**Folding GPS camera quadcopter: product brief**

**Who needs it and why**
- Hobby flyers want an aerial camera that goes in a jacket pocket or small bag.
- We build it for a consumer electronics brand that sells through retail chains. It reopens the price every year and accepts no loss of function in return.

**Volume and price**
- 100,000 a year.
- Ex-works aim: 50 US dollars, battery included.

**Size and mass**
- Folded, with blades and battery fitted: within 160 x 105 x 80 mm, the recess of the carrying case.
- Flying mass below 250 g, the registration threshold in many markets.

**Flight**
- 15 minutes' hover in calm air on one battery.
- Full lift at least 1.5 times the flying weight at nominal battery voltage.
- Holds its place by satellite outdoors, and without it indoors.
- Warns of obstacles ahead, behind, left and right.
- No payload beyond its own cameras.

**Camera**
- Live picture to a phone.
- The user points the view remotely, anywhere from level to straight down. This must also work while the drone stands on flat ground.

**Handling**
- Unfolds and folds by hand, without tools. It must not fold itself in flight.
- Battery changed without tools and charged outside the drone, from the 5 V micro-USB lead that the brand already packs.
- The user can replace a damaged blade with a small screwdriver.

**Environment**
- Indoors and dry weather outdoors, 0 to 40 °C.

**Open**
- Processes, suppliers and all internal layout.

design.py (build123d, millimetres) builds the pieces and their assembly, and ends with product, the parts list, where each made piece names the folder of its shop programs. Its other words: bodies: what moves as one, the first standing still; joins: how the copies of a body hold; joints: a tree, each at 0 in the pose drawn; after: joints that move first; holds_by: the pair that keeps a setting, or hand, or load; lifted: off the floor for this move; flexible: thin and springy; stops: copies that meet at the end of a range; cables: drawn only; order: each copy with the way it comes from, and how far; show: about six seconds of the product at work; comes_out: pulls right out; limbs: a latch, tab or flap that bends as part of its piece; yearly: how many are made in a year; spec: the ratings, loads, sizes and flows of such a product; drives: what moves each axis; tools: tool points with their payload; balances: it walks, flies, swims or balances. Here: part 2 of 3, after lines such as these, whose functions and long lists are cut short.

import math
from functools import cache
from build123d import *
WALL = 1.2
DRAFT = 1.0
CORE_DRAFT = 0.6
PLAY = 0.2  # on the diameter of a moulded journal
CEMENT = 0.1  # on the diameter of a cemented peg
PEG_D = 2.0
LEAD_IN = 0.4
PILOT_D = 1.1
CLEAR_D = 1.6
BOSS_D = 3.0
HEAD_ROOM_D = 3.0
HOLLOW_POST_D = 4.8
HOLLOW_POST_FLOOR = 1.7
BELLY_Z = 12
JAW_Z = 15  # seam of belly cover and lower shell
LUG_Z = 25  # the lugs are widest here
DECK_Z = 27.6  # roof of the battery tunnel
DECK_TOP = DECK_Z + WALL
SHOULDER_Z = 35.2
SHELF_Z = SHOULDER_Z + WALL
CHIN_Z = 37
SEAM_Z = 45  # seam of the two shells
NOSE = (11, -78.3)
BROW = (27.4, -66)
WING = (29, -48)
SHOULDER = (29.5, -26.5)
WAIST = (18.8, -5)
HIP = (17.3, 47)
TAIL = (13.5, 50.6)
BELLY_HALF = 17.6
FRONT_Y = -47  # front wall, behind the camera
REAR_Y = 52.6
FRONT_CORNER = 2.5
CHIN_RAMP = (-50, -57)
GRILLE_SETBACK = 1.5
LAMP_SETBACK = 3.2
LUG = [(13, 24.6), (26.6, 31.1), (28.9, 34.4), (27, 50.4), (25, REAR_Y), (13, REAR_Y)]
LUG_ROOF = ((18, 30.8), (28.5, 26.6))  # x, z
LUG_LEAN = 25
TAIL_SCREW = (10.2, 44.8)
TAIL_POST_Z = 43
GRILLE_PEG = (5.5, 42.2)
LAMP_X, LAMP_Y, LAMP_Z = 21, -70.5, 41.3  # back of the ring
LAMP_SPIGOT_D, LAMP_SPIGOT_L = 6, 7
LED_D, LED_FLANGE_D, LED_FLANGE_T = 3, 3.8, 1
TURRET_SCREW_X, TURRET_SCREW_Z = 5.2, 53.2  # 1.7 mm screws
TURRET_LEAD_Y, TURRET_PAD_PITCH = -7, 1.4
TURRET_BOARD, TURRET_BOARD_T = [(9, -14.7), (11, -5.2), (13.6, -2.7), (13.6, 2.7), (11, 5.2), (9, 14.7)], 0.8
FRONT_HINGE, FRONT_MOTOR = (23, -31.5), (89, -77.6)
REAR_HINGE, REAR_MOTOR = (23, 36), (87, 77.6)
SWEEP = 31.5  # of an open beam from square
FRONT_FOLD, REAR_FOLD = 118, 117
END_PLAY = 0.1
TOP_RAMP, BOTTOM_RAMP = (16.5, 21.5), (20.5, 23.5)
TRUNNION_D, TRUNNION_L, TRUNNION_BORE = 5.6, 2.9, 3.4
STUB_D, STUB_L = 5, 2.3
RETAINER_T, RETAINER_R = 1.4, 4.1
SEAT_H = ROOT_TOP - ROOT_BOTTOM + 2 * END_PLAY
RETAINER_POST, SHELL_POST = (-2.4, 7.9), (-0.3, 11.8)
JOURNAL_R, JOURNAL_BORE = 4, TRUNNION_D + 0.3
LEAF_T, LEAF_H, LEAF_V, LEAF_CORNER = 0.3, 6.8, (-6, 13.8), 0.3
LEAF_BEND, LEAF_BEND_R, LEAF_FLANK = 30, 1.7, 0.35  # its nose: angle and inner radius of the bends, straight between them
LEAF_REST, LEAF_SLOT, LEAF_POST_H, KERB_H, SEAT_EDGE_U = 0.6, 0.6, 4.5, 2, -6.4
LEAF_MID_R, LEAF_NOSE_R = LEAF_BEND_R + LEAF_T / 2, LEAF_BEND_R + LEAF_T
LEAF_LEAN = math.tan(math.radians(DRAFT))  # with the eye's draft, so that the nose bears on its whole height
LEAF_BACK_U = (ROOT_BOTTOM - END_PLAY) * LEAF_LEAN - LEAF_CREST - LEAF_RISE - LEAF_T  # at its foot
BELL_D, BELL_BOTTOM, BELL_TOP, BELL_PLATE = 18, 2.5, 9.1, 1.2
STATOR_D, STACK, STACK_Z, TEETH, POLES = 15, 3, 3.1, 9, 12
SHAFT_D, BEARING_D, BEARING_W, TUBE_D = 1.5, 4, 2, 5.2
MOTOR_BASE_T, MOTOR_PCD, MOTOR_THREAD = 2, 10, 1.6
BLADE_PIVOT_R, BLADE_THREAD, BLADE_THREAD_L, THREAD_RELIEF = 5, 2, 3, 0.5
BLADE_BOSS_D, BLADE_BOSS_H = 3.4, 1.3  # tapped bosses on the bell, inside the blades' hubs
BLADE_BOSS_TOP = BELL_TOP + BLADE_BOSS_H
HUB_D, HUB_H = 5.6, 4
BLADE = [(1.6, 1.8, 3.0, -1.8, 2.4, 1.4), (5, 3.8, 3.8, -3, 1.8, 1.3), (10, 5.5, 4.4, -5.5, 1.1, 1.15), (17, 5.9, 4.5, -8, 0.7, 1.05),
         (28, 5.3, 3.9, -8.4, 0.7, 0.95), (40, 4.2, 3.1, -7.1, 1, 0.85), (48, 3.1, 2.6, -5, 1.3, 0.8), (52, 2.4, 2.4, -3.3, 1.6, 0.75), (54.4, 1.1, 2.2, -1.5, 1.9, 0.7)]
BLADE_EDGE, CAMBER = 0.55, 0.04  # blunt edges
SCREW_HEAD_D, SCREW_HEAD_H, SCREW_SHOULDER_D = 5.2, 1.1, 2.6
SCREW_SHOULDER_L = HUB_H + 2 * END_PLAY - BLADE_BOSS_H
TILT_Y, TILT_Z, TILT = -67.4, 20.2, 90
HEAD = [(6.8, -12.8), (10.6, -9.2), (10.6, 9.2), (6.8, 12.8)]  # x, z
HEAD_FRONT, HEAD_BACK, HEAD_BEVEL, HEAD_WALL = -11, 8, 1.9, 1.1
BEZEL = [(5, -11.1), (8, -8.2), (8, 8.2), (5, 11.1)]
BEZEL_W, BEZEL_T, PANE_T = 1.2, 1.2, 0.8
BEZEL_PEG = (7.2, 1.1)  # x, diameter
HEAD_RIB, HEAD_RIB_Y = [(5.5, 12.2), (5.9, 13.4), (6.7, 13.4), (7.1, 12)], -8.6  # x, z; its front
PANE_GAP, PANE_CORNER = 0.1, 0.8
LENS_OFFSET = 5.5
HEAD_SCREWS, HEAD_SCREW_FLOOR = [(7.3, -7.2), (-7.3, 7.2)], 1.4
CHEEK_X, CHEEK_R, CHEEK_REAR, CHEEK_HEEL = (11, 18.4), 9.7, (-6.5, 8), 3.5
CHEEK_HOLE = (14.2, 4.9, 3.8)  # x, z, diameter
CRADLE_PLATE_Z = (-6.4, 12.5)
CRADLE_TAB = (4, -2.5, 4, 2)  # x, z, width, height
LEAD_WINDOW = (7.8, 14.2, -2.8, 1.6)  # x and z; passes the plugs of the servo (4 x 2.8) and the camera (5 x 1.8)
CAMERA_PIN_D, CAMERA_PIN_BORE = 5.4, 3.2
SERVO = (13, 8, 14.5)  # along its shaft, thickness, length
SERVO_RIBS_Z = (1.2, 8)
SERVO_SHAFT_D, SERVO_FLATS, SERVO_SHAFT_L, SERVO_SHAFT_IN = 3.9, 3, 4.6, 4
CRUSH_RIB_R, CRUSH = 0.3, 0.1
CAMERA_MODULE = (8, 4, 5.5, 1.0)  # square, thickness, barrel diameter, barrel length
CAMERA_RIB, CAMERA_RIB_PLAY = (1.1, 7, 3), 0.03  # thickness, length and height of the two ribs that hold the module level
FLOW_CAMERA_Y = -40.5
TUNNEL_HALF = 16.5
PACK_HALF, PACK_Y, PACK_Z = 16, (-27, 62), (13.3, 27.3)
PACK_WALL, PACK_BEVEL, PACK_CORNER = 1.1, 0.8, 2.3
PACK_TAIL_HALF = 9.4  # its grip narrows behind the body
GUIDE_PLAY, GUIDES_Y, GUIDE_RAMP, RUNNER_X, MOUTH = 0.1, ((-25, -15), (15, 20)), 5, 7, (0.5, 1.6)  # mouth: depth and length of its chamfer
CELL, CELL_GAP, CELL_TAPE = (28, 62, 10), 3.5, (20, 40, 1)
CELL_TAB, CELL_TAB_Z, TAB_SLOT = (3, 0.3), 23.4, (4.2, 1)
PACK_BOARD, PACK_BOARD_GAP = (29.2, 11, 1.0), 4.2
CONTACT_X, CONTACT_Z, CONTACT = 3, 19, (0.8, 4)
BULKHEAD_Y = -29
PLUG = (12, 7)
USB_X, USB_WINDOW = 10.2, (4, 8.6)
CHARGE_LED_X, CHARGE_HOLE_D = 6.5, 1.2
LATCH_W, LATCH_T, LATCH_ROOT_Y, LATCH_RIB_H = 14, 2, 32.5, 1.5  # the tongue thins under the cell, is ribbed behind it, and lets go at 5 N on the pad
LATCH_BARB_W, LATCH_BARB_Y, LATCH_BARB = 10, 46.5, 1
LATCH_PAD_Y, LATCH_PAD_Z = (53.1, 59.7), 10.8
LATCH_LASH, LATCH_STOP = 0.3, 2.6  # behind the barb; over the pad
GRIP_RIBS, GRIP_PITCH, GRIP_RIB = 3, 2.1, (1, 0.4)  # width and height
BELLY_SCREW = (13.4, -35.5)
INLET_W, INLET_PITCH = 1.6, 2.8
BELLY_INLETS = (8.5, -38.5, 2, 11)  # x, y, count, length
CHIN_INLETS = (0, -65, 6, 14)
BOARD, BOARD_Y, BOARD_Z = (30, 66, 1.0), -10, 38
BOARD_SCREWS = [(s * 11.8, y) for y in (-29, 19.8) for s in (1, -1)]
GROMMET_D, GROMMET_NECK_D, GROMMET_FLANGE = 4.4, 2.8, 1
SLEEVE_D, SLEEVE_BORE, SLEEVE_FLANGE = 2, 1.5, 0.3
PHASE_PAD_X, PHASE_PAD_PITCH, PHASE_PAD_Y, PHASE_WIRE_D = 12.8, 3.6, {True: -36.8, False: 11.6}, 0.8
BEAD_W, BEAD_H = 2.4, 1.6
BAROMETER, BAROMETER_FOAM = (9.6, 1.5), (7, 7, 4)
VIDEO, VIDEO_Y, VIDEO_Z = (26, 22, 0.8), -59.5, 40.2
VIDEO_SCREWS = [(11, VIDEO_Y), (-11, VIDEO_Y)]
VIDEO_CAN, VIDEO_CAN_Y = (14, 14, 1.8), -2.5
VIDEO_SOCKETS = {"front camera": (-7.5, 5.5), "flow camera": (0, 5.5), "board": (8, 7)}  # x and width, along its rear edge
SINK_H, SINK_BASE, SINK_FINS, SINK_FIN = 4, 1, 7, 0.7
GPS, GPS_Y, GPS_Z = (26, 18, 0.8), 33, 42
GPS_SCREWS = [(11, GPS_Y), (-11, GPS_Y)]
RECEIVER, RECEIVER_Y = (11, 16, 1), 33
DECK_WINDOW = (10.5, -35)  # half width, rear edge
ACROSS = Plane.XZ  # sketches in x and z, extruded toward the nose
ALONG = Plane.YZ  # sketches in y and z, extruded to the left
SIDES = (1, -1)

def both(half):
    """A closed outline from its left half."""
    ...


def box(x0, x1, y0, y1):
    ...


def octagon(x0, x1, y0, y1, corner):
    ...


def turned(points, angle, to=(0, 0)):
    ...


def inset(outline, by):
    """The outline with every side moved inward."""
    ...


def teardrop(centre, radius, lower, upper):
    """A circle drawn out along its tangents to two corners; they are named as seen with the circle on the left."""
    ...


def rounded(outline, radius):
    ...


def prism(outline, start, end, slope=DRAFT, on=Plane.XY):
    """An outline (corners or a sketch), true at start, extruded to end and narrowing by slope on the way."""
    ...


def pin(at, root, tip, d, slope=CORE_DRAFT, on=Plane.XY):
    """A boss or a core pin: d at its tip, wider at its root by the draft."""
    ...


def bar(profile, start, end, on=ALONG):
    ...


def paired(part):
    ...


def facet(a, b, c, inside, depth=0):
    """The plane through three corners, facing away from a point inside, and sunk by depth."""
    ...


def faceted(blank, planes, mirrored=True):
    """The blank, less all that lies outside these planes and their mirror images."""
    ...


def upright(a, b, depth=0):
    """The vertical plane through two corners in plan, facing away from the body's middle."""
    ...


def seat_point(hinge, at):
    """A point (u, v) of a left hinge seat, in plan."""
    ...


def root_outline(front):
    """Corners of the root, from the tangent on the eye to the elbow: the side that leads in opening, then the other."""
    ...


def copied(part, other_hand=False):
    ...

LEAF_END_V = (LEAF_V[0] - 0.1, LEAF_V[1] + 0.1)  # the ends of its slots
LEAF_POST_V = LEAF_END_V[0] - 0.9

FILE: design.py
def make_hinge_retainer():
    """The same on both faces, so that turned over it serves the other hand; its lower kerb picks up the leaf's top edge and backs it."""
    tip = RETAINER_T / 2 + KERB_H
    back = LEAF_BACK_U + (SEAT_H - KERB_H / 2) * LEAF_LEAN - 0.01
    with BuildPart() as retainer:
        with BuildSketch():
            Circle(RETAINER_R)
            with Locations(RETAINER_POST, SHELL_POST):
                Circle(2)
            Polygon((SEAT_EDGE_U, LEAF_POST_V), (back + 0.7, LEAF_POST_V), (-1, -RETAINER_R + 0.2), (RETAINER_R - 0.1, 0.6), (SHELL_POST[0] + 1.9, SHELL_POST[1] + 0.3),
                    (SHELL_POST[0] - 1, SHELL_POST[1] + 1.6), (LEAF_BACK_U - 0.3, SHELL_POST[1]), (SEAT_EDGE_U, 0), align=None)
            Circle((TRUNNION_D + PLAY) / 2, mode=Mode.SUBTRACT)
            with Locations(RETAINER_POST, SHELL_POST):
                Circle(CLEAR_D / 2, mode=Mode.SUBTRACT)
        extrude(amount=RETAINER_T / 2, both=True)
        add(bar([(SEAT_EDGE_U, 0), (back, 0), (back, tip - KERB_H / 2), (back - LEAD_IN, tip), (SEAT_EDGE_U, tip)], -LEAF_POST_V, -LEAF_V[0] - LEAF_REST, ACROSS))
        mirror(about=Plane.XY)
    return retainer.part


def make_detent_leaf():
    """Rests on both ends, along x, and is free to turn on them; its nose points up."""
    bend = math.radians(LEAF_BEND)
    flank = LEAF_MID_R * (math.tan(bend / 2) + math.tan(bend)) + LEAF_FLANK
    run, rise = flank * math.cos(bend), flank * math.sin(bend)
    with BuildPart() as leaf:
        with BuildSketch(ACROSS):
            with BuildLine():
                FilletPolyline(*((x, z + LEAF_T / 2) for x, z in ((LEAF_V[0], 0), (-run, 0), (0, rise), (run, 0), (LEAF_V[1], 0))), radius=LEAF_MID_R)
            trace(line_width=LEAF_T)
        extrude(amount=LEAF_H / 2, both=True)
        ends = leaf.edges().filter_by(Axis.Z).group_by(Axis.X)
        fillet(ends[0] + ends[-1], LEAF_CORNER)
    return leaf.part


def hinge_seat(hinge, z):
    """Posts for the retainer, and two slotted posts in which the leaf stands by itself, on a left jaw at z."""
    spot = lambda corners: [seat_point(hinge, p) for p in corners]
    short, shell = seat_point(hinge, RETAINER_POST), seat_point(hinge, SHELL_POST)
    (start, end), top = LEAF_END_V, z + LEAF_POST_H
    near, far = LEAF_V[0] + LEAF_REST, LEAF_V[1] - LEAF_REST
    slot = box(LEAF_BACK_U - 0.01, LEAF_BACK_U + LEAF_SLOT, start, end)
    keeper = LEAF_BACK_U + LEAF_SLOT + 0.9
    with BuildPart() as rests:
        add(prism(spot([(SEAT_EDGE_U, near), (SEAT_EDGE_U, LEAF_POST_V), (keeper - 0.8, LEAF_POST_V), (keeper, LEAF_POST_V + 0.4), (keeper, near)]), z, top, CORE_DRAFT))
        add(prism(spot(box(SEAT_EDGE_U, -0.5, far, end + 1.1)), z, top, CORE_DRAFT))
        add([prism(spot(slot), z, top, -CORE_DRAFT), prism(spot(slot), top - LEAD_IN, top, -35)], mode=Mode.SUBTRACT)
    with BuildPart() as seat:
        add(pin(short, z, z + SEAT_H, BOSS_D))
        add(pin(shell, z, z + SEAT_H, HOLLOW_POST_D))
        add(prism(spot([(-3.4, 8.2), (-1.6, 7.6), (-0.2, 11), (-2, 12)]), z, z + SEAT_H - 0.5, CORE_DRAFT))
        add(rests.part)
        add(pin(short, z + SEAT_H, z + SEAT_H - 4.2, PILOT_D, 0), mode=Mode.SUBTRACT)
    return seat.part


def trunnion_journal(hinge, z, walled=False):
    """Hangs from the roof over a left seat at z: takes the trunnion's side load, backs the retainer, and is open inboard for the leads. walled: it joins the wall beside it."""
    spot = lambda corners: [seat_point(hinge, p) for p in corners]
    with BuildSketch() as outline:
        with Locations(hinge):
            Circle(JOURNAL_R)
        Polygon(*spot(box(-5.5, 0, -2.5, -1.5)), align=None)
        if walled:
            Polygon(*spot([(0, -JOURNAL_R + 0.1), (0, -8), (8, -8), (8, 4.6), (0, JOURNAL_R - 0.1)]), align=None)
        with Locations(hinge):
            Circle(JOURNAL_BORE / 2, mode=Mode.SUBTRACT)
        Polygon(*spot([(0, -1.5), (0, 0), (-2.8, 6), (-6, 6), (-6, -1.5)]), align=None, mode=Mode.SUBTRACT)
    bottom = z + SEAT_H + RETAINER_T + END_PLAY
    return prism(outline.sketch, bottom, bottom + 7, -CORE_DRAFT)


def shell_screw_hole(at, bottom, top):
    """Counterbore from below, up a hollow post."""
    return pin(at, bottom, top - HOLLOW_POST_FLOOR, HEAD_ROOM_D) + pin(at, bottom, top, CLEAR_D, 0)


def arm_window(front):
    """In plan, the sector that a left arm's root sweeps; its two edges are the stops."""
    hinge, fold = (FRONT_HINGE, FRONT_FOLD) if front else (REAR_HINGE, REAR_FOLD)
    opened, folded = root_outline(front)
    opened = turned([*opened, (TOP_RAMP[1], opened[1][1])], -SWEEP)
    folded = turned([*folded, (TOP_RAMP[1], folded[1][1])], fold - SWEEP)
    return [seat_point(hinge, (u, -v)) for u, v in [*opened, (25, 0), *reversed(folded)]]


# Lower shell and belly cover


def flank_at(z):
    """Half width of the lower flank."""
    return BELLY_HALF + (WAIST[0] - BELLY_HALF) * (z - BELLY_Z) / (SEAM_Z - BELLY_Z)


FLANK_CREASE = ((WAIST[1], SEAM_Z), (27, LUG_Z))  # y, z; above it the flank leans in


@cache
def tub():
    core = (0, 0, 30)
    crease_y = FLANK_CREASE[1][0]
    corner = [(BELLY_HALF - FRONT_CORNER, FRONT_Y, JAW_Z), (flank_at(JAW_Z), FRONT_Y + FRONT_CORNER, JAW_Z), (flank_at(SEAM_Z), FRONT_Y + FRONT_CORNER, SEAM_Z)]
    return faceted(prism(box(-20, 20, FRONT_Y, REAR_Y + 1), JAW_Z, SEAM_Z, 0), [
        facet((BELLY_HALF, 0, BELLY_Z), (BELLY_HALF, 1, BELLY_Z), (*WAIST, SEAM_Z), core),
        facet((*WAIST, SEAM_Z), (*HIP, SEAM_Z), (flank_at(LUG_Z), crease_y, LUG_Z), core),
        facet(*corner, core),
        facet((*TAIL, SEAM_Z), (0, TAIL[1], SEAM_Z), (0, REAR_Y, LUG_Z), core),
        facet((0, REAR_Y, LUG_Z), (1, REAR_Y, LUG_Z), (0, REAR_Y - (LUG_Z - JAW_Z) * math.tan(math.radians(1.5)), JAW_Z), core),
        facet((*HIP, SEAM_Z), (*TAIL, SEAM_Z), (TAIL[0] + 1.2, REAR_Y, LUG_Z), core)])


def lug_roof(depth=0):
    (x0, z0), (x1, z1) = LUG_ROOF
    return facet((x0, 0, z0), (x0, 1, z0), (x1, 0, z1), (x0, 0, 0), depth)


@cache
def lug():
    with BuildPart() as part:
        add(prism(LUG, LUG_Z, JAW_Z, 1.5))
        corners = [(*p, LUG_Z) for p in LUG]
        leans = (8, LUG_LEAN, LUG_LEAN, LUG_LEAN, 8)
        bevels = [Plane(a, x_dir=Vector(b) - Vector(a), z_dir=(Vector(b) - Vector(a)).cross(Vector(0, 0, 1)).normalized() + Vector(0, 0, math.tan(math.radians(lean)))) for a, b, lean in zip(corners, corners[1:], leans)]
        add(faceted(prism(LUG, LUG_Z, LUG_Z + 8, 0), [*bevels, lug_roof()], mirrored=False))
    return part.part


@cache
def lug_room():
    outline = inset([(16, 26.05), *LUG[1:-1], (16, REAR_Y)], WALL + 0.15)
    outline = [(TUNNEL_HALF - 0.5, outline[0][1] - 0.65), *outline[1:-1], (TUNNEL_HALF - 0.5, outline[-1][1])]
    with BuildPart() as room:
        add(faceted(prism(outline, JAW_Z, DECK_Z, CORE_DRAFT), [lug_roof(WALL + 0.3)], mirrored=False))
        add(faceted(prism(box(13.2, 22, REAR_HINGE[1] - 3, REAR_HINGE[1] + 3), DECK_Z - 3, DECK_TOP + 1.2, DRAFT), [lug_roof(WALL)], mirrored=False))  # way for the motor leads
        add(trunnion_journal(REAR_HINGE, JAW_Z, walled=True), mode=Mode.SUBTRACT)
    return room.part


def shoulder_body(depth=0):
    """The shoulders and the chin; with a depth, their inside."""
    outline = both([NOSE, BROW, WING, SHOULDER, WAIST])
    y0, y1 = CHIN_RAMP
    with BuildPart() as part:
        add(prism(inset(outline, depth), SEAM_Z, SHOULDER_Z + depth, 1.5))
        add(bar([(y0 + 0.2 * depth, SHOULDER_Z + depth), (y1 + 0.2 * depth, CHIN_Z + depth), (-90, CHIN_Z + depth), (-90, SHOULDER_Z - 1), (y0, SHOULDER_Z - 1)], -40, 40), mode=Mode.SUBTRACT)
    nose = [upright(NOSE, (0, NOSE[1]), GRILLE_SETBACK + depth), upright(NOSE, BROW, LAMP_SETBACK + depth)]
    return faceted(part.part, [Plane((*list(p.origin)[:2], SEAM_Z), z_dir=p.z_dir - Vector(0, 0, 0.012)) for p in nose] if depth else nose)


@cache
def upper_room():
    """The inside above the deck and the shelves, with the windows of the front arms."""
    front = FRONT_Y + WALL - 0.2
    outline = both([(14.6, front), (17.3, front + 2.7), (17.3, WAIST[1]), (HIP[0] - WALL, HIP[1] - 0.5), (TAIL[0] - 0.5, TAIL[1] - WALL)])
    with BuildPart() as room:
        add(prism(outline, SEAM_Z, DECK_TOP, CORE_DRAFT))
        add(shoulder_body(WALL))
        add(paired(prism(arm_window(True), SHELF_Z, SEAM_Z, -CORE_DRAFT)))
    return room.part


@cache
def lower_room():
    """The battery tunnel with its flared mouth, the nose bay and the lugs' insides."""
    front, (flare, length) = FRONT_Y + WALL, MOUTH
    mouth = REAR_Y - length
    with BuildPart() as room:
        add(prism(both([(14.4, front), (TUNNEL_HALF, front + 2.1), (TUNNEL_HALF, REAR_Y + 5)]), JAW_Z, DECK_Z, CORE_DRAFT))
        add(prism(both([(TUNNEL_HALF - flare, mouth - length), (TUNNEL_HALF + 2 * flare, REAR_Y + length)]), JAW_Z, DECK_Z + 1, CORE_DRAFT)
            & bar([(mouth - length, JAW_Z), (REAR_Y + length, JAW_Z), (REAR_Y + length, DECK_Z + 2 * flare), (mouth - length, DECK_Z - flare)], -20, 20))
        add(paired(lug_room()))
        add(paired(prism(arm_window(False), JAW_Z + SEAT_H, JAW_Z, -CORE_DRAFT)))
    return room.part


def nose_pins(reach=0):
    """Holes for the headlights and the grille; with a reach, the pins that form them."""
    face = -NOSE[1] - GRILLE_SETBACK
    return [*paired(pin((LAMP_X, LAMP_Z), face + 1 + reach, -LAMP_Y - 10.5, LAMP_SPIGOT_D, 0, ACROSS)), *paired(pin(GRILLE_PEG, face + 1 + reach, face - WALL - 0.3, PEG_D, 0, ACROSS))]


def inlets(row, z):
    """A row of air slots through a floor that begins at z."""
    x, y, count, length = row
    with BuildPart() as slots:
        with BuildSketch(Plane.XY.offset(z)):
            with Locations((x, y)), GridLocations(INLET_PITCH, 0, count, 1):
                SlotOverall(length, INLET_W, rotation=90)
        extrude(amount=WALL)
    return slots.part


def tunnel_guides():
    """Left pads and a runner under the deck, ramped toward the tail, that centre the pack before it meets the blades."""
    x, z, wall = PACK_HALF + GUIDE_PLAY, PACK_Z[1] + GUIDE_PLAY, TUNNEL_HALF + 0.1
    start, end = GUIDES_Y[0][0], REAR_Y - 2 * GUIDE_RAMP
    return [*(prism([(wall, y0), (x, y0), (x, y1), (wall, y1 + GUIDE_RAMP)], DECK_Z, JAW_Z, CORE_DRAFT) for y0, y1 in GUIDES_Y),
            bar([(start, DECK_Z + 0.1), (start, z), (end, z), (end + GUIDE_RAMP, DECK_Z + 0.1)], RUNNER_X, RUNNER_X + WALL)]


def cradle_pins(reach=0):
    """Holes in the front wall for the cradle's screws and tabs, and the window for the camera's leads."""
    x, z, width, height = CRADLE_TAB
    tab = box(x - width / 2 - 0.1, x + width / 2 + 0.1, TILT_Z + z - height / 2 - 0.1, TILT_Z + z + height / 2 + 0.1)
    out = -FRONT_Y + 0.01 + reach
    return [*paired(pin((CHEEK_HOLE[0], TILT_Z + CHEEK_HOLE[1]), out, -FRONT_Y - 5.4, PILOT_D, 0, ACROSS)),
            *paired(bar(tab, out, -FRONT_Y - WALL - 0.3, ACROSS)),
            bar([(-u, TILT_Z + v) for u, v in octagon(*LEAD_WINDOW, 0.6)], out, -FRONT_Y - WALL - 0.3, ACROSS)]


def make_lower_shell():
    rear_screw = seat_point(REAR_HINGE, SHELL_POST)
    retainer_top = JAW_Z + SEAT_H + RETAINER_T
    cradle_z = TILT_Z + CHEEK_HOLE[1]
    socket = faceted(prism(box(LAMP_X - 4, LAMP_X + 4, -80, -55), SEAM_Z, CHIN_Z + WALL / 2, -CORE_DRAFT), [
        upright(NOSE, BROW, LAMP_SETBACK + WALL / 2), Plane((*list(upright(NOSE, BROW, LAMP_SETBACK + 2.6).origin)[:2], SEAM_Z), z_dir=Vector(0, 0, 0.012) - upright(NOSE, BROW).z_dir)], mirrored=False)
    stub_end = SHELF_Z + END_PLAY - STUB_L
    with BuildSketch() as jaw:  # deepens the shelf round a front arm's stub
        with Locations(FRONT_HINGE):
            Circle(JOURNAL_R)
            Rectangle(FRONT_HINGE[0] - BELLY_HALF, 2 * JOURNAL_R, align=(Align.MAX, Align.CENTER))
    with BuildPart() as shell:
        add(tub())
        add(prism(box(-25, 25, FRONT_Y - 1, WAIST[1] - 3), SHOULDER_Z + WALL / 2, SEAM_Z, 0), mode=Mode.SUBTRACT)
        add(shoulder_body())
        add(paired(lug()))
        add([upper_room(), lower_room()], mode=Mode.SUBTRACT)
        add(paired(hinge_seat(FRONT_HINGE, SHELF_Z)))
        add(paired(socket))
        under_rest = box(SEAT_EDGE_U, SEAT_EDGE_U + 1.1, LEAF_POST_V, LEAF_V[0] + LEAF_REST)
        add(paired(prism([seat_point(FRONT_HINGE, p) for p in under_rest], SHELF_Z, DECK_TOP, -CORE_DRAFT)))
        add(paired(prism(jaw.sketch, SHOULDER_Z, stub_end, 0)))
        # under the deck: bulkhead for the battery plug, bosses for belly cover and cradle
        add(prism(box(-TUNNEL_HALF - 0.3, TUNNEL_HALF + 0.3, BULKHEAD_Y - WALL / 2, BULKHEAD_Y + WALL / 2), DECK_Z, JAW_Z, CORE_DRAFT))
        add(prism(box(-PLUG[0] / 2 - 0.1, PLUG[0] / 2 + 0.1, BULKHEAD_Y - 2, BULKHEAD_Y + 2), CONTACT_Z + PLUG[1] / 2 + 0.1, JAW_Z, -CORE_DRAFT), mode=Mode.SUBTRACT)
        for part in (pin(BELLY_SCREW, DECK_Z, JAW_Z, BOSS_D),
                     prism(box(BELLY_SCREW[0], TUNNEL_HALF + 0.3, BELLY_SCREW[1] - 0.55, BELLY_SCREW[1] + 0.55), DECK_Z, JAW_Z + 1, CORE_DRAFT),
                     prism(box(CHEEK_HOLE[0] - 1.6, TUNNEL_HALF + 0.2, FRONT_Y + 0.9, FRONT_Y + 6.4), DECK_Z, cradle_z - 1.6, CORE_DRAFT) & tub(),
                     pin(rear_screw, LUG_Z + 2.9, retainer_top, BOSS_D),
                     *tunnel_guides()):
            add(paired(part))
        # on the deck and the chin: posts for the boards and the upper shell; place, foot, top, and depth of the pilot
        posts = [*((at, DECK_TOP, BOARD_Z - GROMMET_FLANGE - SLEEVE_FLANGE, 4.2) for at in BOARD_SCREWS),
                 *((at, CHIN_Z + WALL, VIDEO_Z, VIDEO_Z - CHIN_Z) for at in VIDEO_SCREWS), *((at, DECK_TOP, GPS_Z, 3.7) for at in GPS_SCREWS)]
        add([pin(at, foot, top, BOSS_D) for at, foot, top, _ in posts])
        add(paired(pin(TAIL_SCREW, DECK_TOP, TAIL_POST_Z, HOLLOW_POST_D)))
        add([pin(at, top, top - depth, PILOT_D, 0) for at, _, top, depth in posts], mode=Mode.SUBTRACT)
        for hole in (shell_screw_hole(TAIL_SCREW, DECK_Z, TAIL_POST_Z),
                     shell_screw_hole(seat_point(FRONT_HINGE, SHELL_POST), SHOULDER_Z, SHELF_Z + SEAT_H),
                     pin(FRONT_HINGE, stub_end, SHELF_Z, STUB_D + PLAY, 0),
                     pin(BELLY_SCREW, JAW_Z, JAW_Z + 5.4, PILOT_D, 0),
                     pin(rear_screw, retainer_top, retainer_top + 3.4, PILOT_D, 0)):
            add(paired(hole), mode=Mode.SUBTRACT)
        add(prism(octagon(-DECK_WINDOW[0], DECK_WINDOW[0], FRONT_Y + WALL + 1, DECK_WINDOW[1], 1.5), DECK_Z, DECK_TOP, 0), mode=Mode.SUBTRACT)
        add(inlets(CHIN_INLETS, CHIN_Z), mode=Mode.SUBTRACT)
        add([*nose_pins(), *cradle_pins()], mode=Mode.SUBTRACT)
    return shell.part


def belly_outline():
    x = flank_at(JAW_Z)
    jaw = inset(LUG, (LUG_Z - JAW_Z) * math.tan(math.radians(1.5)))
    (x0, y0), (x1, y1) = jaw[:2]
    return both([(BELLY_HALF - FRONT_CORNER, FRONT_Y), (x, FRONT_Y + FRONT_CORNER), (x, y0 + (y1 - y0) * (x - x0) / (x1 - x0)), *jaw[1:-1]])


def belly_room():
    front, floor, (flare, length) = FRONT_Y + WALL, BELLY_Z + WALL, MOUTH
    mouth = REAR_Y - length
    side = [(14.4, front), (TUNNEL_HALF, front + 2.1), (TUNNEL_HALF, mouth), (TUNNEL_HALF + 2 * flare, REAR_Y + length)]
    return prism(both(side), JAW_Z, BELLY_Z, 0) & bar([(front, JAW_Z), (front, floor), (mouth, floor), (REAR_Y + length, floor - 2 * flare), (REAR_Y + length, JAW_Z)], -20, 20)


def make_belly_cover():
    floor = BELLY_Z + WALL
    side, catch = CAMERA_MODULE[0] / 2 + 0.1, LATCH_BARB_W / 2 + 1.2
    with BuildPart() as cover:
        add(prism(belly_outline(), JAW_Z, BELLY_Z, 6))
        add(belly_room(), mode=Mode.SUBTRACT)
        add(paired(hinge_seat(REAR_HINGE, JAW_Z)))
        add(paired(pin(BELLY_SCREW, floor, JAW_Z, HOLLOW_POST_D - 0.6, 0)))
        add(paired(prism(box(TUNNEL_HALF - 1.1, TUNNEL_HALF - 0.1, FRONT_Y + 4, FRONT_Y + 8), floor, JAW_Z + 1, 0) + prism(box(TUNNEL_HALF - 0.2, TUNNEL_HALF + 0.2, FRONT_Y + 4, FRONT_Y + 8), floor, JAW_Z, 0)))
        add(prism(box(-PLUG[0] / 2 + 0.1, PLUG[0] / 2 - 0.1, BULKHEAD_Y - 0.5, BULKHEAD_Y + 0.5), floor, CONTACT_Z - PLUG[1] / 2 - 0.1, 0))  # keeps the battery plug up
        add(paired(prism(box(side, side + 1, FLOW_CAMERA_Y - 3, FLOW_CAMERA_Y + 3), floor, floor + 3, 0)))
        add(pin((0, FLOW_CAMERA_Y), BELLY_Z, floor, CAMERA_MODULE[2] + 0.1, 0), mode=Mode.SUBTRACT)
        add(paired(inlets(BELLY_INLETS, BELLY_Z)), mode=Mode.SUBTRACT)
        add(prism(rounded(box(-catch, catch, LATCH_BARB_Y - 3.4, LATCH_BARB_Y + LATCH_LASH), 1), BELLY_Z, floor, 0), mode=Mode.SUBTRACT)
        for hole in (shell_screw_hole(seat_point(REAR_HINGE, SHELL_POST), BELLY_Z, JAW_Z + SEAT_H),
                     pin(BELLY_SCREW, BELLY_Z, floor, HEAD_ROOM_D, 0) + pin(BELLY_SCREW, BELLY_Z, JAW_Z, CLEAR_D, 0),
                     pin(TAIL_SCREW, BELLY_Z, floor, HEAD_ROOM_D + 0.4, 0),  # lets the driver through
                     pin(REAR_HINGE, JAW_Z, BELLY_Z, STUB_D + PLAY, 0)):
            add(paired(hole), mode=Mode.SUBTRACT)
    return cover.part


# Rotors


def blade_section(row, beyond=0):
    """A cambered section with blunt edges; with beyond, all that lies under its middle line."""
    x, y0, z0, y1, z1, thickness = row
    spots = (0, 0.15, 0.35, 0.65, 1)
    fullness = (0, 0.8, 1, 0.7, 0)
    line = lambda s: [(y0 + (y1 - y0) * t, z0 + (z1 - z0) * t + 4 * CAMBER * (y0 - y1) * t * (1 - t) + s * (BLADE_EDGE + (thickness - BLADE_EDGE) * f) / 2) for t, f in zip(spots, fullness)]
    with BuildSketch(ALONG.offset(x)) as section:
        with BuildLine():
            if beyond:
                Spline(*line(0))
                Polyline((y1, z1), (-beyond, z1), (-beyond, -beyond), (beyond, -beyond), (beyond, z0), (y0, z0))
            else:
                upper, lower = line(1), line(-1)
                Spline(*upper)
                Line(upper[-1], lower[-1])
                Spline(*reversed(lower))
                Line(lower[0], upper[0])
        make_face()
    return section.sketch


@cache
def blade():
    """Turns anticlockwise seen from above: its raised edge leads toward +y."""
    with BuildPart() as part:
        loft([blade_section(row) for row in BLADE])
        add(pin((0, 0), 0, HUB_H, HUB_D - 0.1, CORE_DRAFT))
        add(pin((0, 0), 0, HUB_H, SCREW_SHOULDER_D + PLAY, 0), mode=Mode.SUBTRACT)
        add(pin((0, 0), 0, BLADE_BOSS_H + END_PLAY, BLADE_BOSS_D + PLAY), mode=Mode.SUBTRACT)
    return part.part


def make_blade_ccw():
    return copied(blade())


def make_blade_cw():
    return copied(blade(), other_hand=True)


SCREW_CROSS = [p for k in range(4) for p in turned([(0.3, -0.3), (1.4, -0.3), (1.4, 0.3)], 90 * k)]
SCREW_CROSS_DEPTH, SCREW_HEAD_CHAMFER = 0.7, 0.3


def make_blade_screw():
    """Its shoulder stands on the bell's boss at z = 0."""
    top = SCREW_SHOULDER_L + SCREW_HEAD_H
    with BuildPart() as screw:
        add(pin((0, 0), SCREW_SHOULDER_L, top, SCREW_HEAD_D, 0))
        chamfer(screw.edges().group_by(Axis.Z)[-1], SCREW_HEAD_CHAMFER)
        add(pin((0, 0), 0, SCREW_SHOULDER_L, SCREW_SHOULDER_D, 0))
        add(pin((0, 0), 0, -BLADE_THREAD_L, BLADE_THREAD, 0))
        add(prism(SCREW_CROSS, top, top - SCREW_CROSS_DEPTH, 0), mode=Mode.SUBTRACT)
    return screw.part

# Camera head and cradle, about the tilt axis


def head_body(end, depth=0):
    """The front or back half of the head, from the plane of the axis to y = end."""
    way = -math.copysign(1, end)
    outline, length = inset(both(HEAD), depth), abs(end) - depth
    bevel = HEAD_BEVEL - 0.6 * depth
    with BuildPart() as part:
        add(prism(outline, 0, way * (length - bevel), DRAFT, ACROSS))
        add(prism(inset(outline, (length - bevel) * math.tan(math.radians(DRAFT))), way * (length - bevel), way * length, 38, ACROSS))
    return part.part


SERVO_X = (HEAD[1][0] - HEAD_WALL - 0.3 - SERVO[0], HEAD[1][0] - HEAD_WALL - 0.3)
SERVO_Z = (-SERVO_SHAFT_IN, SERVO[2] - SERVO_SHAFT_IN)


def trunnion_holes():
    return [pin((0, 0), 8, 12, SERVO_SHAFT_D + 0.6, 0, ALONG), pin((0, 0), -8, -12, CAMERA_PIN_D + PLAY, 0, ALONG)]


def head_screw_hole(at):
    return pin(at, -HEAD_BACK, -HEAD_SCREW_FLOOR, HEAD_ROOM_D - 0.1, on=ACROSS) + pin(at, -HEAD_BACK, 0, CLEAR_D, 0, ACROSS)


@cache
def head_half(end):
    """Shell with half of each trunnion's hole, and ribs that seat the servo."""
    way = -math.copysign(1, end)
    floor = way * (abs(end) - HEAD_WALL / 2)
    with BuildPart() as half:
        add(head_body(end))
        add(head_body(end, HEAD_WALL), mode=Mode.SUBTRACT)
        add([prism(box(-3.6, 3.6, z, z + WALL), way * (SERVO[1] / 2 + 0.03), floor, -CORE_DRAFT, ACROSS) for z in SERVO_RIBS_Z])
        add(trunnion_holes(), mode=Mode.SUBTRACT)
    return half.part


def make_camera_front():
    face, (thickness, length, height) = -HEAD_FRONT, CAMERA_RIB
    wall, side = HEAD_FRONT + HEAD_WALL, CAMERA_MODULE[0] / 2 + CAMERA_RIB_PLAY
    rib = [(side, wall - 0.3), (side + thickness, wall - 0.3), (side + thickness, wall + height), (side + 0.3, wall + height), (side, wall + height - 0.6)]
    x, z = HEAD_SCREWS[0]
    with BuildPart() as ridge:  # on a top corner, ramped at its front
        add(prism(HEAD_RIB, 0, -HEAD_RIB_Y, CORE_DRAFT, ACROSS))
        split(bisect_by=Plane((0, HEAD_RIB_Y, HEAD[-1][1] - 0.2), z_dir=(0, -1, 2)), keep=Keep.BOTTOM)
    with BuildPart() as front:
        add(head_half(HEAD_FRONT))
        add(paired(ridge.part))
        add(paired(bar(rib, -LENS_OFFSET - length / 2, -LENS_OFFSET + length / 2, Plane.XY)))
        add(bar(box(side + thickness / 2, x, z - 1.3, z + 1.3), -wall + 0.3, -wall - height, ACROSS))  # web to the screw's boss
        add([pin(at, face - HEAD_WALL / 2, 0, BOSS_D, on=ACROSS) & head_body(HEAD_FRONT, HEAD_WALL / 2) for at in HEAD_SCREWS])
        add([pin(at, 0, 5.2, PILOT_D, 0, ACROSS) for at in HEAD_SCREWS], mode=Mode.SUBTRACT)
        add(pin((0, -LENS_OFFSET), face, face - HEAD_WALL, CAMERA_MODULE[2] + 0.1, 0, ACROSS), mode=Mode.SUBTRACT)
        add(paired(pin((BEZEL_PEG[0], 0), face, face - HEAD_WALL - 0.2, BEZEL_PEG[1] + CEMENT, 0, ACROSS)), mode=Mode.SUBTRACT)
        with BuildSketch(ACROSS.offset(face)):  # dummy lens in the upper window
            with Locations((0, LENS_OFFSET)):
                Circle(CAMERA_MODULE[2] / 2)
                Circle(CAMERA_MODULE[2] / 4, mode=Mode.SUBTRACT)
        extrude(amount=-0.2, mode=Mode.SUBTRACT)
    return front.part


def make_camera_back():
    with BuildPart() as half:
        add(head_half(HEAD_BACK))
        add([pin(at, HEAD_WALL / 2 - HEAD_BACK, 0, HOLLOW_POST_D, on=ACROSS) & head_body(HEAD_BACK, HEAD_WALL / 2) for at in HEAD_SCREWS])
        add(prism(box(-3.6, 3.6, SERVO_Z[0] - 0.15 - WALL, SERVO_Z[0] - 0.15), -0.5, HEAD_WALL / 2 - HEAD_BACK, -CORE_DRAFT, ACROSS))  # shelf under the servo
        add(prism(box(SERVO_X[0] - 0.1 - WALL, SERVO_X[0] - 0.1, 3, 6.5), -0.5, HEAD_WALL / 2 - HEAD_BACK, -CORE_DRAFT, ACROSS))  # stop behind it
        add([head_screw_hole(at) for at in HEAD_SCREWS], mode=Mode.SUBTRACT)
    return half.part


def pane_outline(gap=0):
    inner = inset(both(BEZEL), BEZEL_W)
    return inset([(x, max(z, BEZEL_W / 2)) for x, z in inner[1:-1]], gap)


def make_bezel():
    with BuildPart() as bezel:
        with BuildSketch():
            Polygon(*both(BEZEL), align=None)
            Polygon(*pane_outline(), align=None, mode=Mode.SUBTRACT)
            Polygon(*turned(pane_outline(), 180), align=None, mode=Mode.SUBTRACT)
            fillet(vertices(), PANE_CORNER)
        extrude(amount=BEZEL_T)
        add(paired(pin((BEZEL_PEG[0], 0), 0, -HEAD_WALL, BEZEL_PEG[1], 0)))
        chamfer(bezel.edges().group_by(Axis.Z)[0], 0.2)
    return bezel.part


def make_pane():
    with BuildPart() as pane:
        with BuildSketch():
            Polygon(*pane_outline(PANE_GAP), align=None)
            fillet(vertices(), PANE_CORNER)
        extrude(amount=PANE_T)
    return pane.part


CRADLE_BACK = FRONT_Y - TILT_Y


def cheek_outline(depth=0):
    low, high = CHEEK_REAR
    with BuildSketch() as outline:
        add(teardrop((0, 0), CHEEK_R - depth, (CRADLE_BACK - depth, low + depth), (CRADLE_BACK - depth, high - depth)))
        fillet(vertices().group_by(Axis.X)[-1].sort_by(Axis.Y)[0], CHEEK_HEEL - depth)
    return outline.sketch


@cache
def cheek_room():
    return prism(cheek_outline(WALL), CHEEK_X[0], CHEEK_X[1] - WALL, DRAFT, ALONG)


def cheek_pins(leads, reach=0):
    """The driver's hole in the cheek's front; the screw's hole and the leads' window in its back."""
    x, z, d = CHEEK_HOLE
    rear = [pin((x, z), -CRADLE_BACK - reach, WALL + 0.3 - CRADLE_BACK, CLEAR_D, 0, ACROSS)]
    if leads:
        rear.append(bar(octagon(*LEAD_WINDOW, 0.6), -CRADLE_BACK - reach, WALL + 0.3 - CRADLE_BACK, ACROSS))
    return pin((x, z), CHEEK_R + reach, 5, d, 0, ACROSS), rear


def cradle_half(leads):
    """A left half: a hollow cheek on half of the back plate."""
    x, z, width, height = CRADLE_TAB
    floor = CHEEK_X[1] - WALL / 2
    with BuildPart() as half:
        add(prism(cheek_outline(), *CHEEK_X, DRAFT, ALONG))
        fillet(half.edges().group_by(Axis.X)[-1], WALL)
        add(cheek_room(), mode=Mode.SUBTRACT)
        add(prism(box(CRADLE_BACK - WALL, CRADLE_BACK + 1, *CRADLE_PLATE_Z), CHEEK_X[0], 0, CORE_DRAFT, ALONG) & bar(box(0, CRADLE_BACK, -20, 20), -1, 20))
        add(bar(box(x - width / 2, x + width / 2, z - height / 2, z + height / 2), -CRADLE_BACK, -CRADLE_BACK - WALL, ACROSS))
        if leads:  # hollow pin, slit toward the tail
            add(pin((0, 0), floor, HEAD[1][0] - HEAD_WALL - 0.2, CAMERA_PIN_D - 0.05, 0, ALONG))
            add(pin((0, 0), floor, CHEEK_X[0] - 0.25, CAMERA_PIN_D + 1.4, DRAFT, ALONG))
            add(pin((0, 0), 8, CHEEK_X[1] - WALL, CAMERA_PIN_BORE - 0.2, DRAFT, ALONG), mode=Mode.SUBTRACT)
            add(prism(box(0, 5, -1.3, 1.3), 8, CHEEK_X[1] - WALL, CORE_DRAFT, ALONG), mode=Mode.SUBTRACT)
        else:  # socket for the servo's shaft, with crush ribs on its flats
            add(pin((0, 0), floor, CHEEK_X[0] - 0.25, SERVO_SHAFT_D + 2.4, DRAFT, ALONG))
            with BuildSketch(ALONG.offset(8)):
                add(servo_shaft_outline(0.02))
                with GridLocations(SERVO_FLATS + 2 * (CRUSH_RIB_R - CRUSH), 1.4, 2, 2):
                    Circle(CRUSH_RIB_R, mode=Mode.SUBTRACT)
            extrude(amount=SERVO_X[1] + SERVO_SHAFT_L + 0.4 - 8, mode=Mode.SUBTRACT)
            add(pin((0, 0), 8, CHEEK_X[1] - WALL, SERVO_FLATS - 0.5, CORE_DRAFT, ALONG), mode=Mode.SUBTRACT)
        front, rear = cheek_pins(leads)
        add([front, *rear], mode=Mode.SUBTRACT)
    return half.part


def make_left_cradle():
    return cradle_half(leads=False)


def make_right_cradle():
    with BuildPart() as half:
        add(cradle_half(leads=True))
        mirror(about=Plane.YZ, mode=Mode.REPLACE)
    return half.part


# Battery module

PACK_SEAM = PACK_Z[1] - PACK_WALL
PACK_FLOOR = PACK_Z[0] + PACK_WALL
PACK_BOARD_Y = PACK_Y[0] + PACK_WALL + PACK_BOARD_GAP  # its front
PACK_BOARD_Z = PACK_FLOOR + PACK_BOARD[1] / 2
CELL_FRONT = PACK_BOARD_Y + PACK_BOARD[2] + CELL_GAP
CELL_Y, CELL_Z = CELL_FRONT + CELL[1] / 2, PACK_FLOOR + CELL_TAPE[2]


def pack_outline(depth=0):
    return rounded(inset(both([(PACK_HALF, PACK_Y[0]), (PACK_HALF, REAR_Y - 1), (PACK_TAIL_HALF, PACK_Y[1])]), depth), PACK_CORNER - depth)


def pack_room():
    return prism(pack_outline(PACK_WALL), PACK_SEAM, PACK_FLOOR, CORE_DRAFT)


def pack_ports(reach=0):
    """Slots for the two blades, the charge lamp's hole, and the micro-USB socket's window, which is open to the rim; the pack is pulled out to be charged."""
    out, depth = -PACK_Y[0] + 0.1 + reach, -PACK_Y[0] - PACK_WALL - 0.3
    slot = box(CONTACT_X - 1, CONTACT_X + 1, CONTACT_Z - CONTACT[1] / 2 - 0.6, CONTACT_Z + CONTACT[1] / 2 + 0.6)
    width, height = USB_WINDOW
    return [*paired(bar(slot, out, depth, ACROSS)), pin((CHARGE_LED_X, CONTACT_Z), out, depth, CHARGE_HOLE_D, 0, ACROSS),
            bar(box(USB_X - width / 2, USB_X + width / 2, PACK_BOARD_Z - height / 2, PACK_SEAM), out, depth, ACROSS)]


def grip_ribs(z, way, length):
    """Ribs across the pack's tail, standing up or down from a face at z."""
    width, height = GRIP_RIB
    rows = [sum(LATCH_PAD_Y) / 2 + GRIP_PITCH * (k - (GRIP_RIBS - 1) / 2) for k in range(GRIP_RIBS)]
    return [prism(box(-length / 2, length / 2, y - width / 2, y + width / 2), z, z + way * height, 15) for y in rows]


def latch_pad(depth=0):
    """The hollow pad under the tongue's end; with a depth, its inside."""
    return prism(inset(box(-LATCH_W / 2, LATCH_W / 2, *LATCH_PAD_Y), depth), PACK_Z[0] + depth, LATCH_PAD_Z + depth, 6)


def make_battery_tray():
    """A pinch on the pack's tail, between the lid's ribs and the pad, frees the barb and draws the pack out."""
    z, end, wall = PACK_Z[0], LATCH_PAD_Y[1], PACK_HALF - PACK_WALL
    board_back, cell_back = PACK_BOARD_Y + PACK_BOARD[2], CELL_FRONT + CELL[1]
    ribs = [(1.2, PACK_BOARD_Y - 1.5, PACK_BOARD_Y - 0.1), (1.2, board_back + 0.1, CELL_FRONT - 0.3),  # the board's slot
            (7.4, CELL_FRONT - 1.4, CELL_FRONT - 0.3), (3.5, cell_back + 1, cell_back + 2.4)]  # before and behind the cell
    with BuildPart() as tray:
        add(prism(pack_outline(), PACK_SEAM, z, CORE_DRAFT))
        chamfer(tray.edges().group_by(Axis.Z)[0], PACK_BEVEL)
        add(pack_room(), mode=Mode.SUBTRACT)
        with BuildSketch(Plane.XY.offset(z)):  # frees the latch's tongue
            Polygon(*box(-LATCH_W / 2 - 1, LATCH_W / 2 + 1, LATCH_ROOT_Y, end + 1), align=None)
            Polygon(*box(-LATCH_W / 2, LATCH_W / 2, LATCH_ROOT_Y, end), align=None, mode=Mode.SUBTRACT)
        extrude(amount=PACK_WALL, mode=Mode.SUBTRACT)
        add(bar([(LATCH_ROOT_Y - 3, PACK_FLOOR), (cell_back + 0.2, PACK_FLOOR), (LATCH_ROOT_Y, z + LATCH_T)], -LATCH_W / 2, LATCH_W / 2))
        add(paired(prism(box(LATCH_W / 2 - PACK_WALL, LATCH_W / 2, cell_back + 1.3, LATCH_PAD_Y[0] + 2), PACK_FLOOR, PACK_FLOOR + LATCH_RIB_H, CORE_DRAFT)))
        add(bar([(LATCH_BARB_Y - 2.8, z), (LATCH_BARB_Y - 0.5, z - LATCH_BARB), (LATCH_BARB_Y, z - LATCH_BARB), (LATCH_BARB_Y, z)], -LATCH_BARB_W / 2, LATCH_BARB_W / 2))
        add([latch_pad(), *grip_ribs(LATCH_PAD_Z, -1, LATCH_W - 2)])
        add(latch_pad(PACK_WALL), mode=Mode.SUBTRACT)
        for reach, y0, y1 in ribs:
            add(paired(prism(box(wall - reach, wall + PACK_WALL / 2, y0, y1), PACK_FLOOR, PACK_SEAM - 2, CORE_DRAFT)))
        add(pack_ports(), mode=Mode.SUBTRACT)
    return tray.part


def make_battery_lid():
    width, height = USB_WINDOW
    with BuildPart() as lid:
        add(prism(pack_outline(), PACK_SEAM, PACK_Z[1], 30))
        add(prism(pack_outline(PACK_WALL + 0.1), PACK_SEAM, PACK_SEAM - 0.7, 0))
        add(prism(pack_outline(PACK_WALL + 0.85), PACK_SEAM, PACK_SEAM - 0.7, 0), mode=Mode.SUBTRACT)
        add(prism(box(USB_X - width / 2 + 0.1, USB_X + width / 2 - 0.1, PACK_Y[0] + 0.1, PACK_Y[0] + PACK_WALL + 0.3), PACK_SEAM, PACK_BOARD_Z + height / 2, 0))  # closes the window over the socket
        add(prism(box(-4, 4, LATCH_PAD_Y[0], LATCH_PAD_Y[0] + WALL), PACK_SEAM, PACK_FLOOR + LATCH_STOP, CORE_DRAFT))  # stops the latch short of the cell
        add(grip_ribs(PACK_Z[1], 1, LATCH_W + 2))
    return lid.part


# Circuit boards, bare

BOARD_HOLES = [(x, y - BOARD_Y) for x, y in BOARD_SCREWS]
BOARD_CORNER = 2
TURRET_BOARD_HOLES = [(s * TURRET_SCREW_X, 0) for s in SIDES]
TURRET_BOARD_HOLE_D, TURRET_BOARD_CORNER = 2, 1
TURRET_NETS = ["+3V0", "GND", "ECHO", "IR_RIGHT", "IR_LEFT", "IR_REAR", "IR_FRONT"]  # of the lead, pin for pin on both boards
TURRET_PADS = [(TURRET_PAD_PITCH * ((len(TURRET_NETS) - 1) / 2 - k), TURRET_LEAD_Y) for k in range(len(TURRET_NETS))]
PACK_BOARD_PINS = [(s * CONTACT_X, CONTACT_Z - PACK_BOARD_Z) for s in SIDES]
PACK_BOARD_SLOTS = [(s * CONTACT_X, CELL_TAB_Z - PACK_BOARD_Z) for s in SIDES]
PACK_BOARD_CORNER, POWER_HOLE_D = 1, 1.7


def plate(size, corner, holes=(), d=CLEAR_D):
    with BuildPart() as part:
        with BuildSketch():
            RectangleRounded(size[0], size[1], corner)
            if holes:
                with Locations(*holes):
                    Circle(d / 2, mode=Mode.SUBTRACT)
        extrude(amount=size[2])
    return part.part


def make_flight_board():
    return plate(BOARD, BOARD_CORNER, BOARD_HOLES, GROMMET_NECK_D)


def make_pack_board():
    with BuildPart() as board:
        add(plate(PACK_BOARD, PACK_BOARD_CORNER, PACK_BOARD_PINS, POWER_HOLE_D))
        with BuildSketch(), Locations(*PACK_BOARD_SLOTS):
            SlotOverall(*TAB_SLOT)
        extrude(amount=PACK_BOARD[2], mode=Mode.SUBTRACT)
    return board.part


def make_turret_board():
    with BuildPart() as board:
        add(prism(rounded(both(TURRET_BOARD), TURRET_BOARD_CORNER), 0, TURRET_BOARD_T, 0))
        with Locations(*TURRET_BOARD_HOLES):
            Hole(TURRET_BOARD_HOLE_D / 2)
    return board.part


# Bought parts


def make_motor_base():
    with BuildPart() as base:
        with BuildSketch():
            Circle(3.6)
            with PolarLocations(MOTOR_PCD / 4, 3):
                SlotCenterToCenter(MOTOR_PCD / 2, 3.4)
            with PolarLocations(MOTOR_PCD / 2, 3):
                Circle(MOTOR_THREAD / 2, mode=Mode.SUBTRACT)
        extrude(amount=MOTOR_BASE_T)
        add(pin((0, 0), 0, STACK_Z + STACK, TUBE_D, 0))
        add(pin((0, 0), 0, STACK_Z + STACK, BEARING_D, 0), mode=Mode.SUBTRACT)
    return base.part


def make_motor_stator():
    with BuildPart() as stator:
        with BuildSketch(Plane.XY.offset(STACK_Z)):
            Circle(STATOR_D / 2)
            Circle(STATOR_D / 2 - 0.6, mode=Mode.SUBTRACT)
            with PolarLocations(STATOR_D / 2, TEETH, 180 / TEETH):
                Rectangle(2, 1.2, mode=Mode.SUBTRACT)
            with PolarLocations(5.1, TEETH):
                Rectangle(4, 1.2)
            Circle(3.5)
            Circle(TUBE_D / 2, mode=Mode.SUBTRACT)
        extrude(amount=STACK)
        for k in range(TEETH):  # one coil on each tooth
            with BuildSketch(ALONG.rotated((0, 0, 360 * k / TEETH)).offset(3.7)):
                with Locations((0, STACK_Z + STACK / 2)):
                    RectangleRounded(2.5, STACK + 2, 1)
            extrude(amount=2.9)
    return stator.part


def make_motor_bearing():
    with BuildPart() as bearing:
        with BuildSketch():
            Circle(BEARING_D / 2)
            Circle(SHAFT_D / 2 + 0.02, mode=Mode.SUBTRACT)
        extrude(amount=BEARING_W)
    return bearing.part


def make_motor_bell():
    """Spoked cap, flux ring with twelve magnets, shaft and retainer."""
    under = BELL_TOP - BELL_PLATE
    with BuildPart() as bell:
        add(pin((0, 0), BELL_BOTTOM, BELL_TOP, BELL_D, 0))
        chamfer(bell.edges().group_by(Axis.Z)[-1], 0.4)
        add(pin((0, 0), BELL_BOTTOM, under, BELL_D - 1.1, 0), mode=Mode.SUBTRACT)
        with BuildSketch(Plane.XY.offset(STACK_Z - 0.2)):
            with PolarLocations(STATOR_D / 2 + 0.6, POLES):
                Rectangle(0.8, 3)
        extrude(amount=STACK + 0.4)
        with BuildSketch(Plane.XY.offset(under)):
            Circle(BELL_D / 2 - 1.2)
            Circle(2.4, mode=Mode.SUBTRACT)
            Rectangle(BELL_D, 3.8, mode=Mode.SUBTRACT)
            Rectangle(1.3, BELL_D, mode=Mode.SUBTRACT)
            fillet(vertices(), 0.35)
        extrude(amount=BELL_PLATE, mode=Mode.SUBTRACT)
        add(paired(pin((BLADE_PIVOT_R, 0), BLADE_BOSS_TOP, under - 0.6, BLADE_BOSS_D, 0)))
        add(paired(pin((BLADE_PIVOT_R, 0), BLADE_BOSS_TOP, under - 0.6, BLADE_THREAD, 0)), mode=Mode.SUBTRACT)
        add(paired(pin((BLADE_PIVOT_R, 0), BLADE_BOSS_TOP, BLADE_BOSS_TOP - THREAD_RELIEF, BLADE_THREAD + 0.1, 0)), mode=Mode.SUBTRACT)
        add(pin((0, 0), under, STACK_Z + STACK + 0.05, 2.6, 0))
        add(pin((0, 0), BELL_TOP + 0.15, -0.8, SHAFT_D, 0))
        add(pin((0, 0), -0.05, -0.55, 2.8, 0))
    return bell.part


def servo_shaft_outline(gap=0):
    with BuildSketch() as outline:
        Circle(SERVO_SHAFT_D / 2 + gap)
        Rectangle(SERVO_FLATS + 2 * gap, 10, mode=Mode.INTERSECT)
    return outline.sketch


def make_servo_case():
    with BuildPart() as case:
        add(bar(box(-SERVO[1] / 2, SERVO[1] / 2, *SERVO_Z), *SERVO_X))
        chamfer(case.edges().filter_by(Axis.Y).group_by(Axis.Z)[-1].sort_by(Axis.X)[-1], 2.8)
        add(pin((0, 0), SERVO_X[1], SERVO_X[1] - 3, SERVO_SHAFT_D + 0.1, 0, ALONG), mode=Mode.SUBTRACT)
    return case.part


def make_servo_output():
    with BuildPart() as shaft:
        add(pin((0, 0), SERVO_X[1] - 2.95, SERVO_X[1] + 1.2, SERVO_SHAFT_D, 0, ALONG))
        add(bar(servo_shaft_outline(), SERVO_X[1], SERVO_X[1] + SERVO_SHAFT_L))
    return shaft.part


def make_camera_module():
    """Looks along +z; its barrel stands in a wall that begins at z = 0."""
    side, thickness, barrel_d, barrel_l = CAMERA_MODULE
    with BuildPart() as module:
        add(prism(box(-side / 2, side / 2, -side / 2, side / 2), 0, -thickness, 0))
        add(pin((0, 0), 0, barrel_l, barrel_d, 0))
        add(pin((0, 0), barrel_l, barrel_l - 0.4, 1.6, 60), mode=Mode.SUBTRACT)
    return module.part


def make_led():
    with BuildPart() as led:
        add(pin((0, 0), 0, 5.16, LED_D, 0))
        fillet(led.edges().group_by(Axis.Z)[-1], LED_D / 2 - 0.05)
        add(pin((0, 0), 0, LED_FLANGE_T, LED_FLANGE_D, 0))
        add(paired(prism(box(1, 1.5, -0.25, 0.25), 0, -4, 0)))
    return led.part


def make_cell():
    """Its two flat tabs pass the slots of the pack board, and are soldered on its front before both go into the tray."""
    (width, thickness), z = CELL_TAB, CELL_TAB_Z - TAB_SLOT[1] / 2 - CELL_Z
    with BuildPart() as cell:
        Box(*CELL, align=(Align.CENTER, Align.CENTER, Align.MIN))
        fillet(cell.edges().filter_by(Axis.Y), 2)
        add(paired(bar(box(CONTACT_X - width / 2, CONTACT_X + width / 2, z, z + thickness), CELL[1] / 2, CELL_Y - PACK_BOARD_Y + 1, ACROSS)))
    return cell.part


def make_cell_tape():
    return plate(CELL_TAPE, 1)


def make_battery_socket():
    """Its two pins stand in the pack board; the blades come in along -z."""
    depth = PACK_BOARD_GAP - 0.2
    slot = box(CONTACT_X - CONTACT[0] / 2, CONTACT_X + CONTACT[0] / 2, -CONTACT[1] / 2 - 0.2, CONTACT[1] / 2 + 0.2)
    with BuildPart() as socket:
        add(prism(box(-5.5, 5.5, -2.9, 2.9), 0, depth, 0))
        add(paired(prism(slot, 0.2, depth, 0) + prism(slot, depth - 2 * LEAD_IN, depth, -30)), mode=Mode.SUBTRACT)
        add(paired(prism(octagon(CONTACT_X - 0.7, CONTACT_X + 0.7, -0.7, 0.7, 0.4), 0, -PACK_BOARD[2] - 0.4, 0)))
    return socket.part


def make_battery_plug():
    """Slides up into the bulkhead, between its two flanges."""
    x, z = PLUG[0] / 2, PLUG[1] / 2
    with BuildPart() as plug:
        add(bar(box(-x, x, CONTACT_Z - z, CONTACT_Z + z), -BULKHEAD_Y + 3.5, -PACK_Y[0], ACROSS))
        for y0, y1 in ((BULKHEAD_Y - WALL / 2 - 1.1, BULKHEAD_Y - WALL / 2 - 0.05), (BULKHEAD_Y + WALL / 2 + 0.05, PACK_Y[0])):
            add(bar(box(-x - 1.5, x + 1.5, CONTACT_Z - z, CONTACT_Z + z + 1.2), -y0, -y1, ACROSS))
        add(paired(bar(box(CONTACT_X - CONTACT[0] / 2, CONTACT_X + CONTACT[0] / 2, CONTACT_Z - CONTACT[1] / 2, CONTACT_Z + CONTACT[1] / 2), -PACK_Y[0], -PACK_BOARD_Y + 0.3, ACROSS)))
    return plug.part


def make_video_module():
    edge = VIDEO[1] / 2
    with BuildPart() as module:
        add(plate(VIDEO, 1, [(x, y - VIDEO_Y) for x, y in VIDEO_SCREWS]))
        with Locations((0, VIDEO_CAN_Y, VIDEO[2])):
            Box(*VIDEO_CAN, align=(Align.CENTER, Align.CENTER, Align.MIN))
        add([prism(box(x - width / 2, x + width / 2, edge - 3.3, edge), VIDEO[2], VIDEO[2] + 2, 0) for x, width in VIDEO_SOCKETS.values()])
    return module.part


def make_heat_sink():
    """Stuck on the video module's shielding can, in the air that rises through the chin."""
    width, length, _ = VIDEO_CAN
    with BuildPart() as sink:
        add(prism(box(-width / 2, width / 2, -length / 2, length / 2), 0, SINK_BASE, 0))
        with BuildSketch(), GridLocations((width - SINK_FIN) / (SINK_FINS - 1), 0, SINK_FINS, 1):
            Rectangle(SINK_FIN, length)
        extrude(amount=SINK_H)
    return sink.part


def make_gps_module():
    with BuildPart() as module:
        add(plate(GPS, 1, [(x, y - GPS_Y) for x, y in GPS_SCREWS]))
        add(prism(octagon(-9, 9, -9, 9, 1), GPS[2], GPS[2] + 4, 0))  # ceramic patch
        add(prism(box(-6, 6, -4, 7), 0, -2, 0))  # shielding can
    return module.part


def make_receiver():
    with BuildPart() as module:
        add(plate(RECEIVER, 0.5))
        add(prism(box(-2.5, 2.5, -2, 3), RECEIVER[2], RECEIVER[2] + 1, 0))
    return module.part


def make_grommet():
    with BuildPart() as grommet:
        add([pin((0, 0), z, z + GROMMET_FLANGE, GROMMET_D, 0) for z in (-GROMMET_FLANGE, BOARD[2])])
        add(pin((0, 0), 0, BOARD[2], GROMMET_NECK_D, 0))
        add(pin((0, 0), -2, 3, SLEEVE_D, 0), mode=Mode.SUBTRACT)
    return grommet.part


def make_board_sleeve():
    """Stands in a grommet, so that the screw draws tight on the post; its flange backs the grommet from below, as the screw's head does from above."""
    with BuildPart() as sleeve:
        add(pin((0, 0), -GROMMET_FLANGE, BOARD[2] + GROMMET_FLANGE, SLEEVE_D, 0))
        add(pin((0, 0), -GROMMET_FLANGE, -GROMMET_FLANGE - SLEEVE_FLANGE, GROMMET_D, 0))
        Hole(SLEEVE_BORE / 2)
    return sleeve.part


def make_lead_bead():
    """Silicone laid round a motor's three wires, which keeps their bending off the solder."""
    with BuildPart() as bead:
        with BuildSketch():
            SlotCenterToCenter(2 * PHASE_PAD_PITCH, BEAD_W, rotation=90)
        extrude(amount=BEAD_H)
        fillet(bead.edges().group_by(Axis.Z)[-1], 0.6)
        with GridLocations(0, PHASE_PAD_PITCH, 1, 3):
            Hole(PHASE_WIRE_D / 2)
    return bead.part


def make_barometer_foam():
    """Stuck down by its rim over the barometer, which presses into it; it keeps sunlight and draughts off the sensor's port."""
    return plate(BAROMETER_FOAM, 0.5)
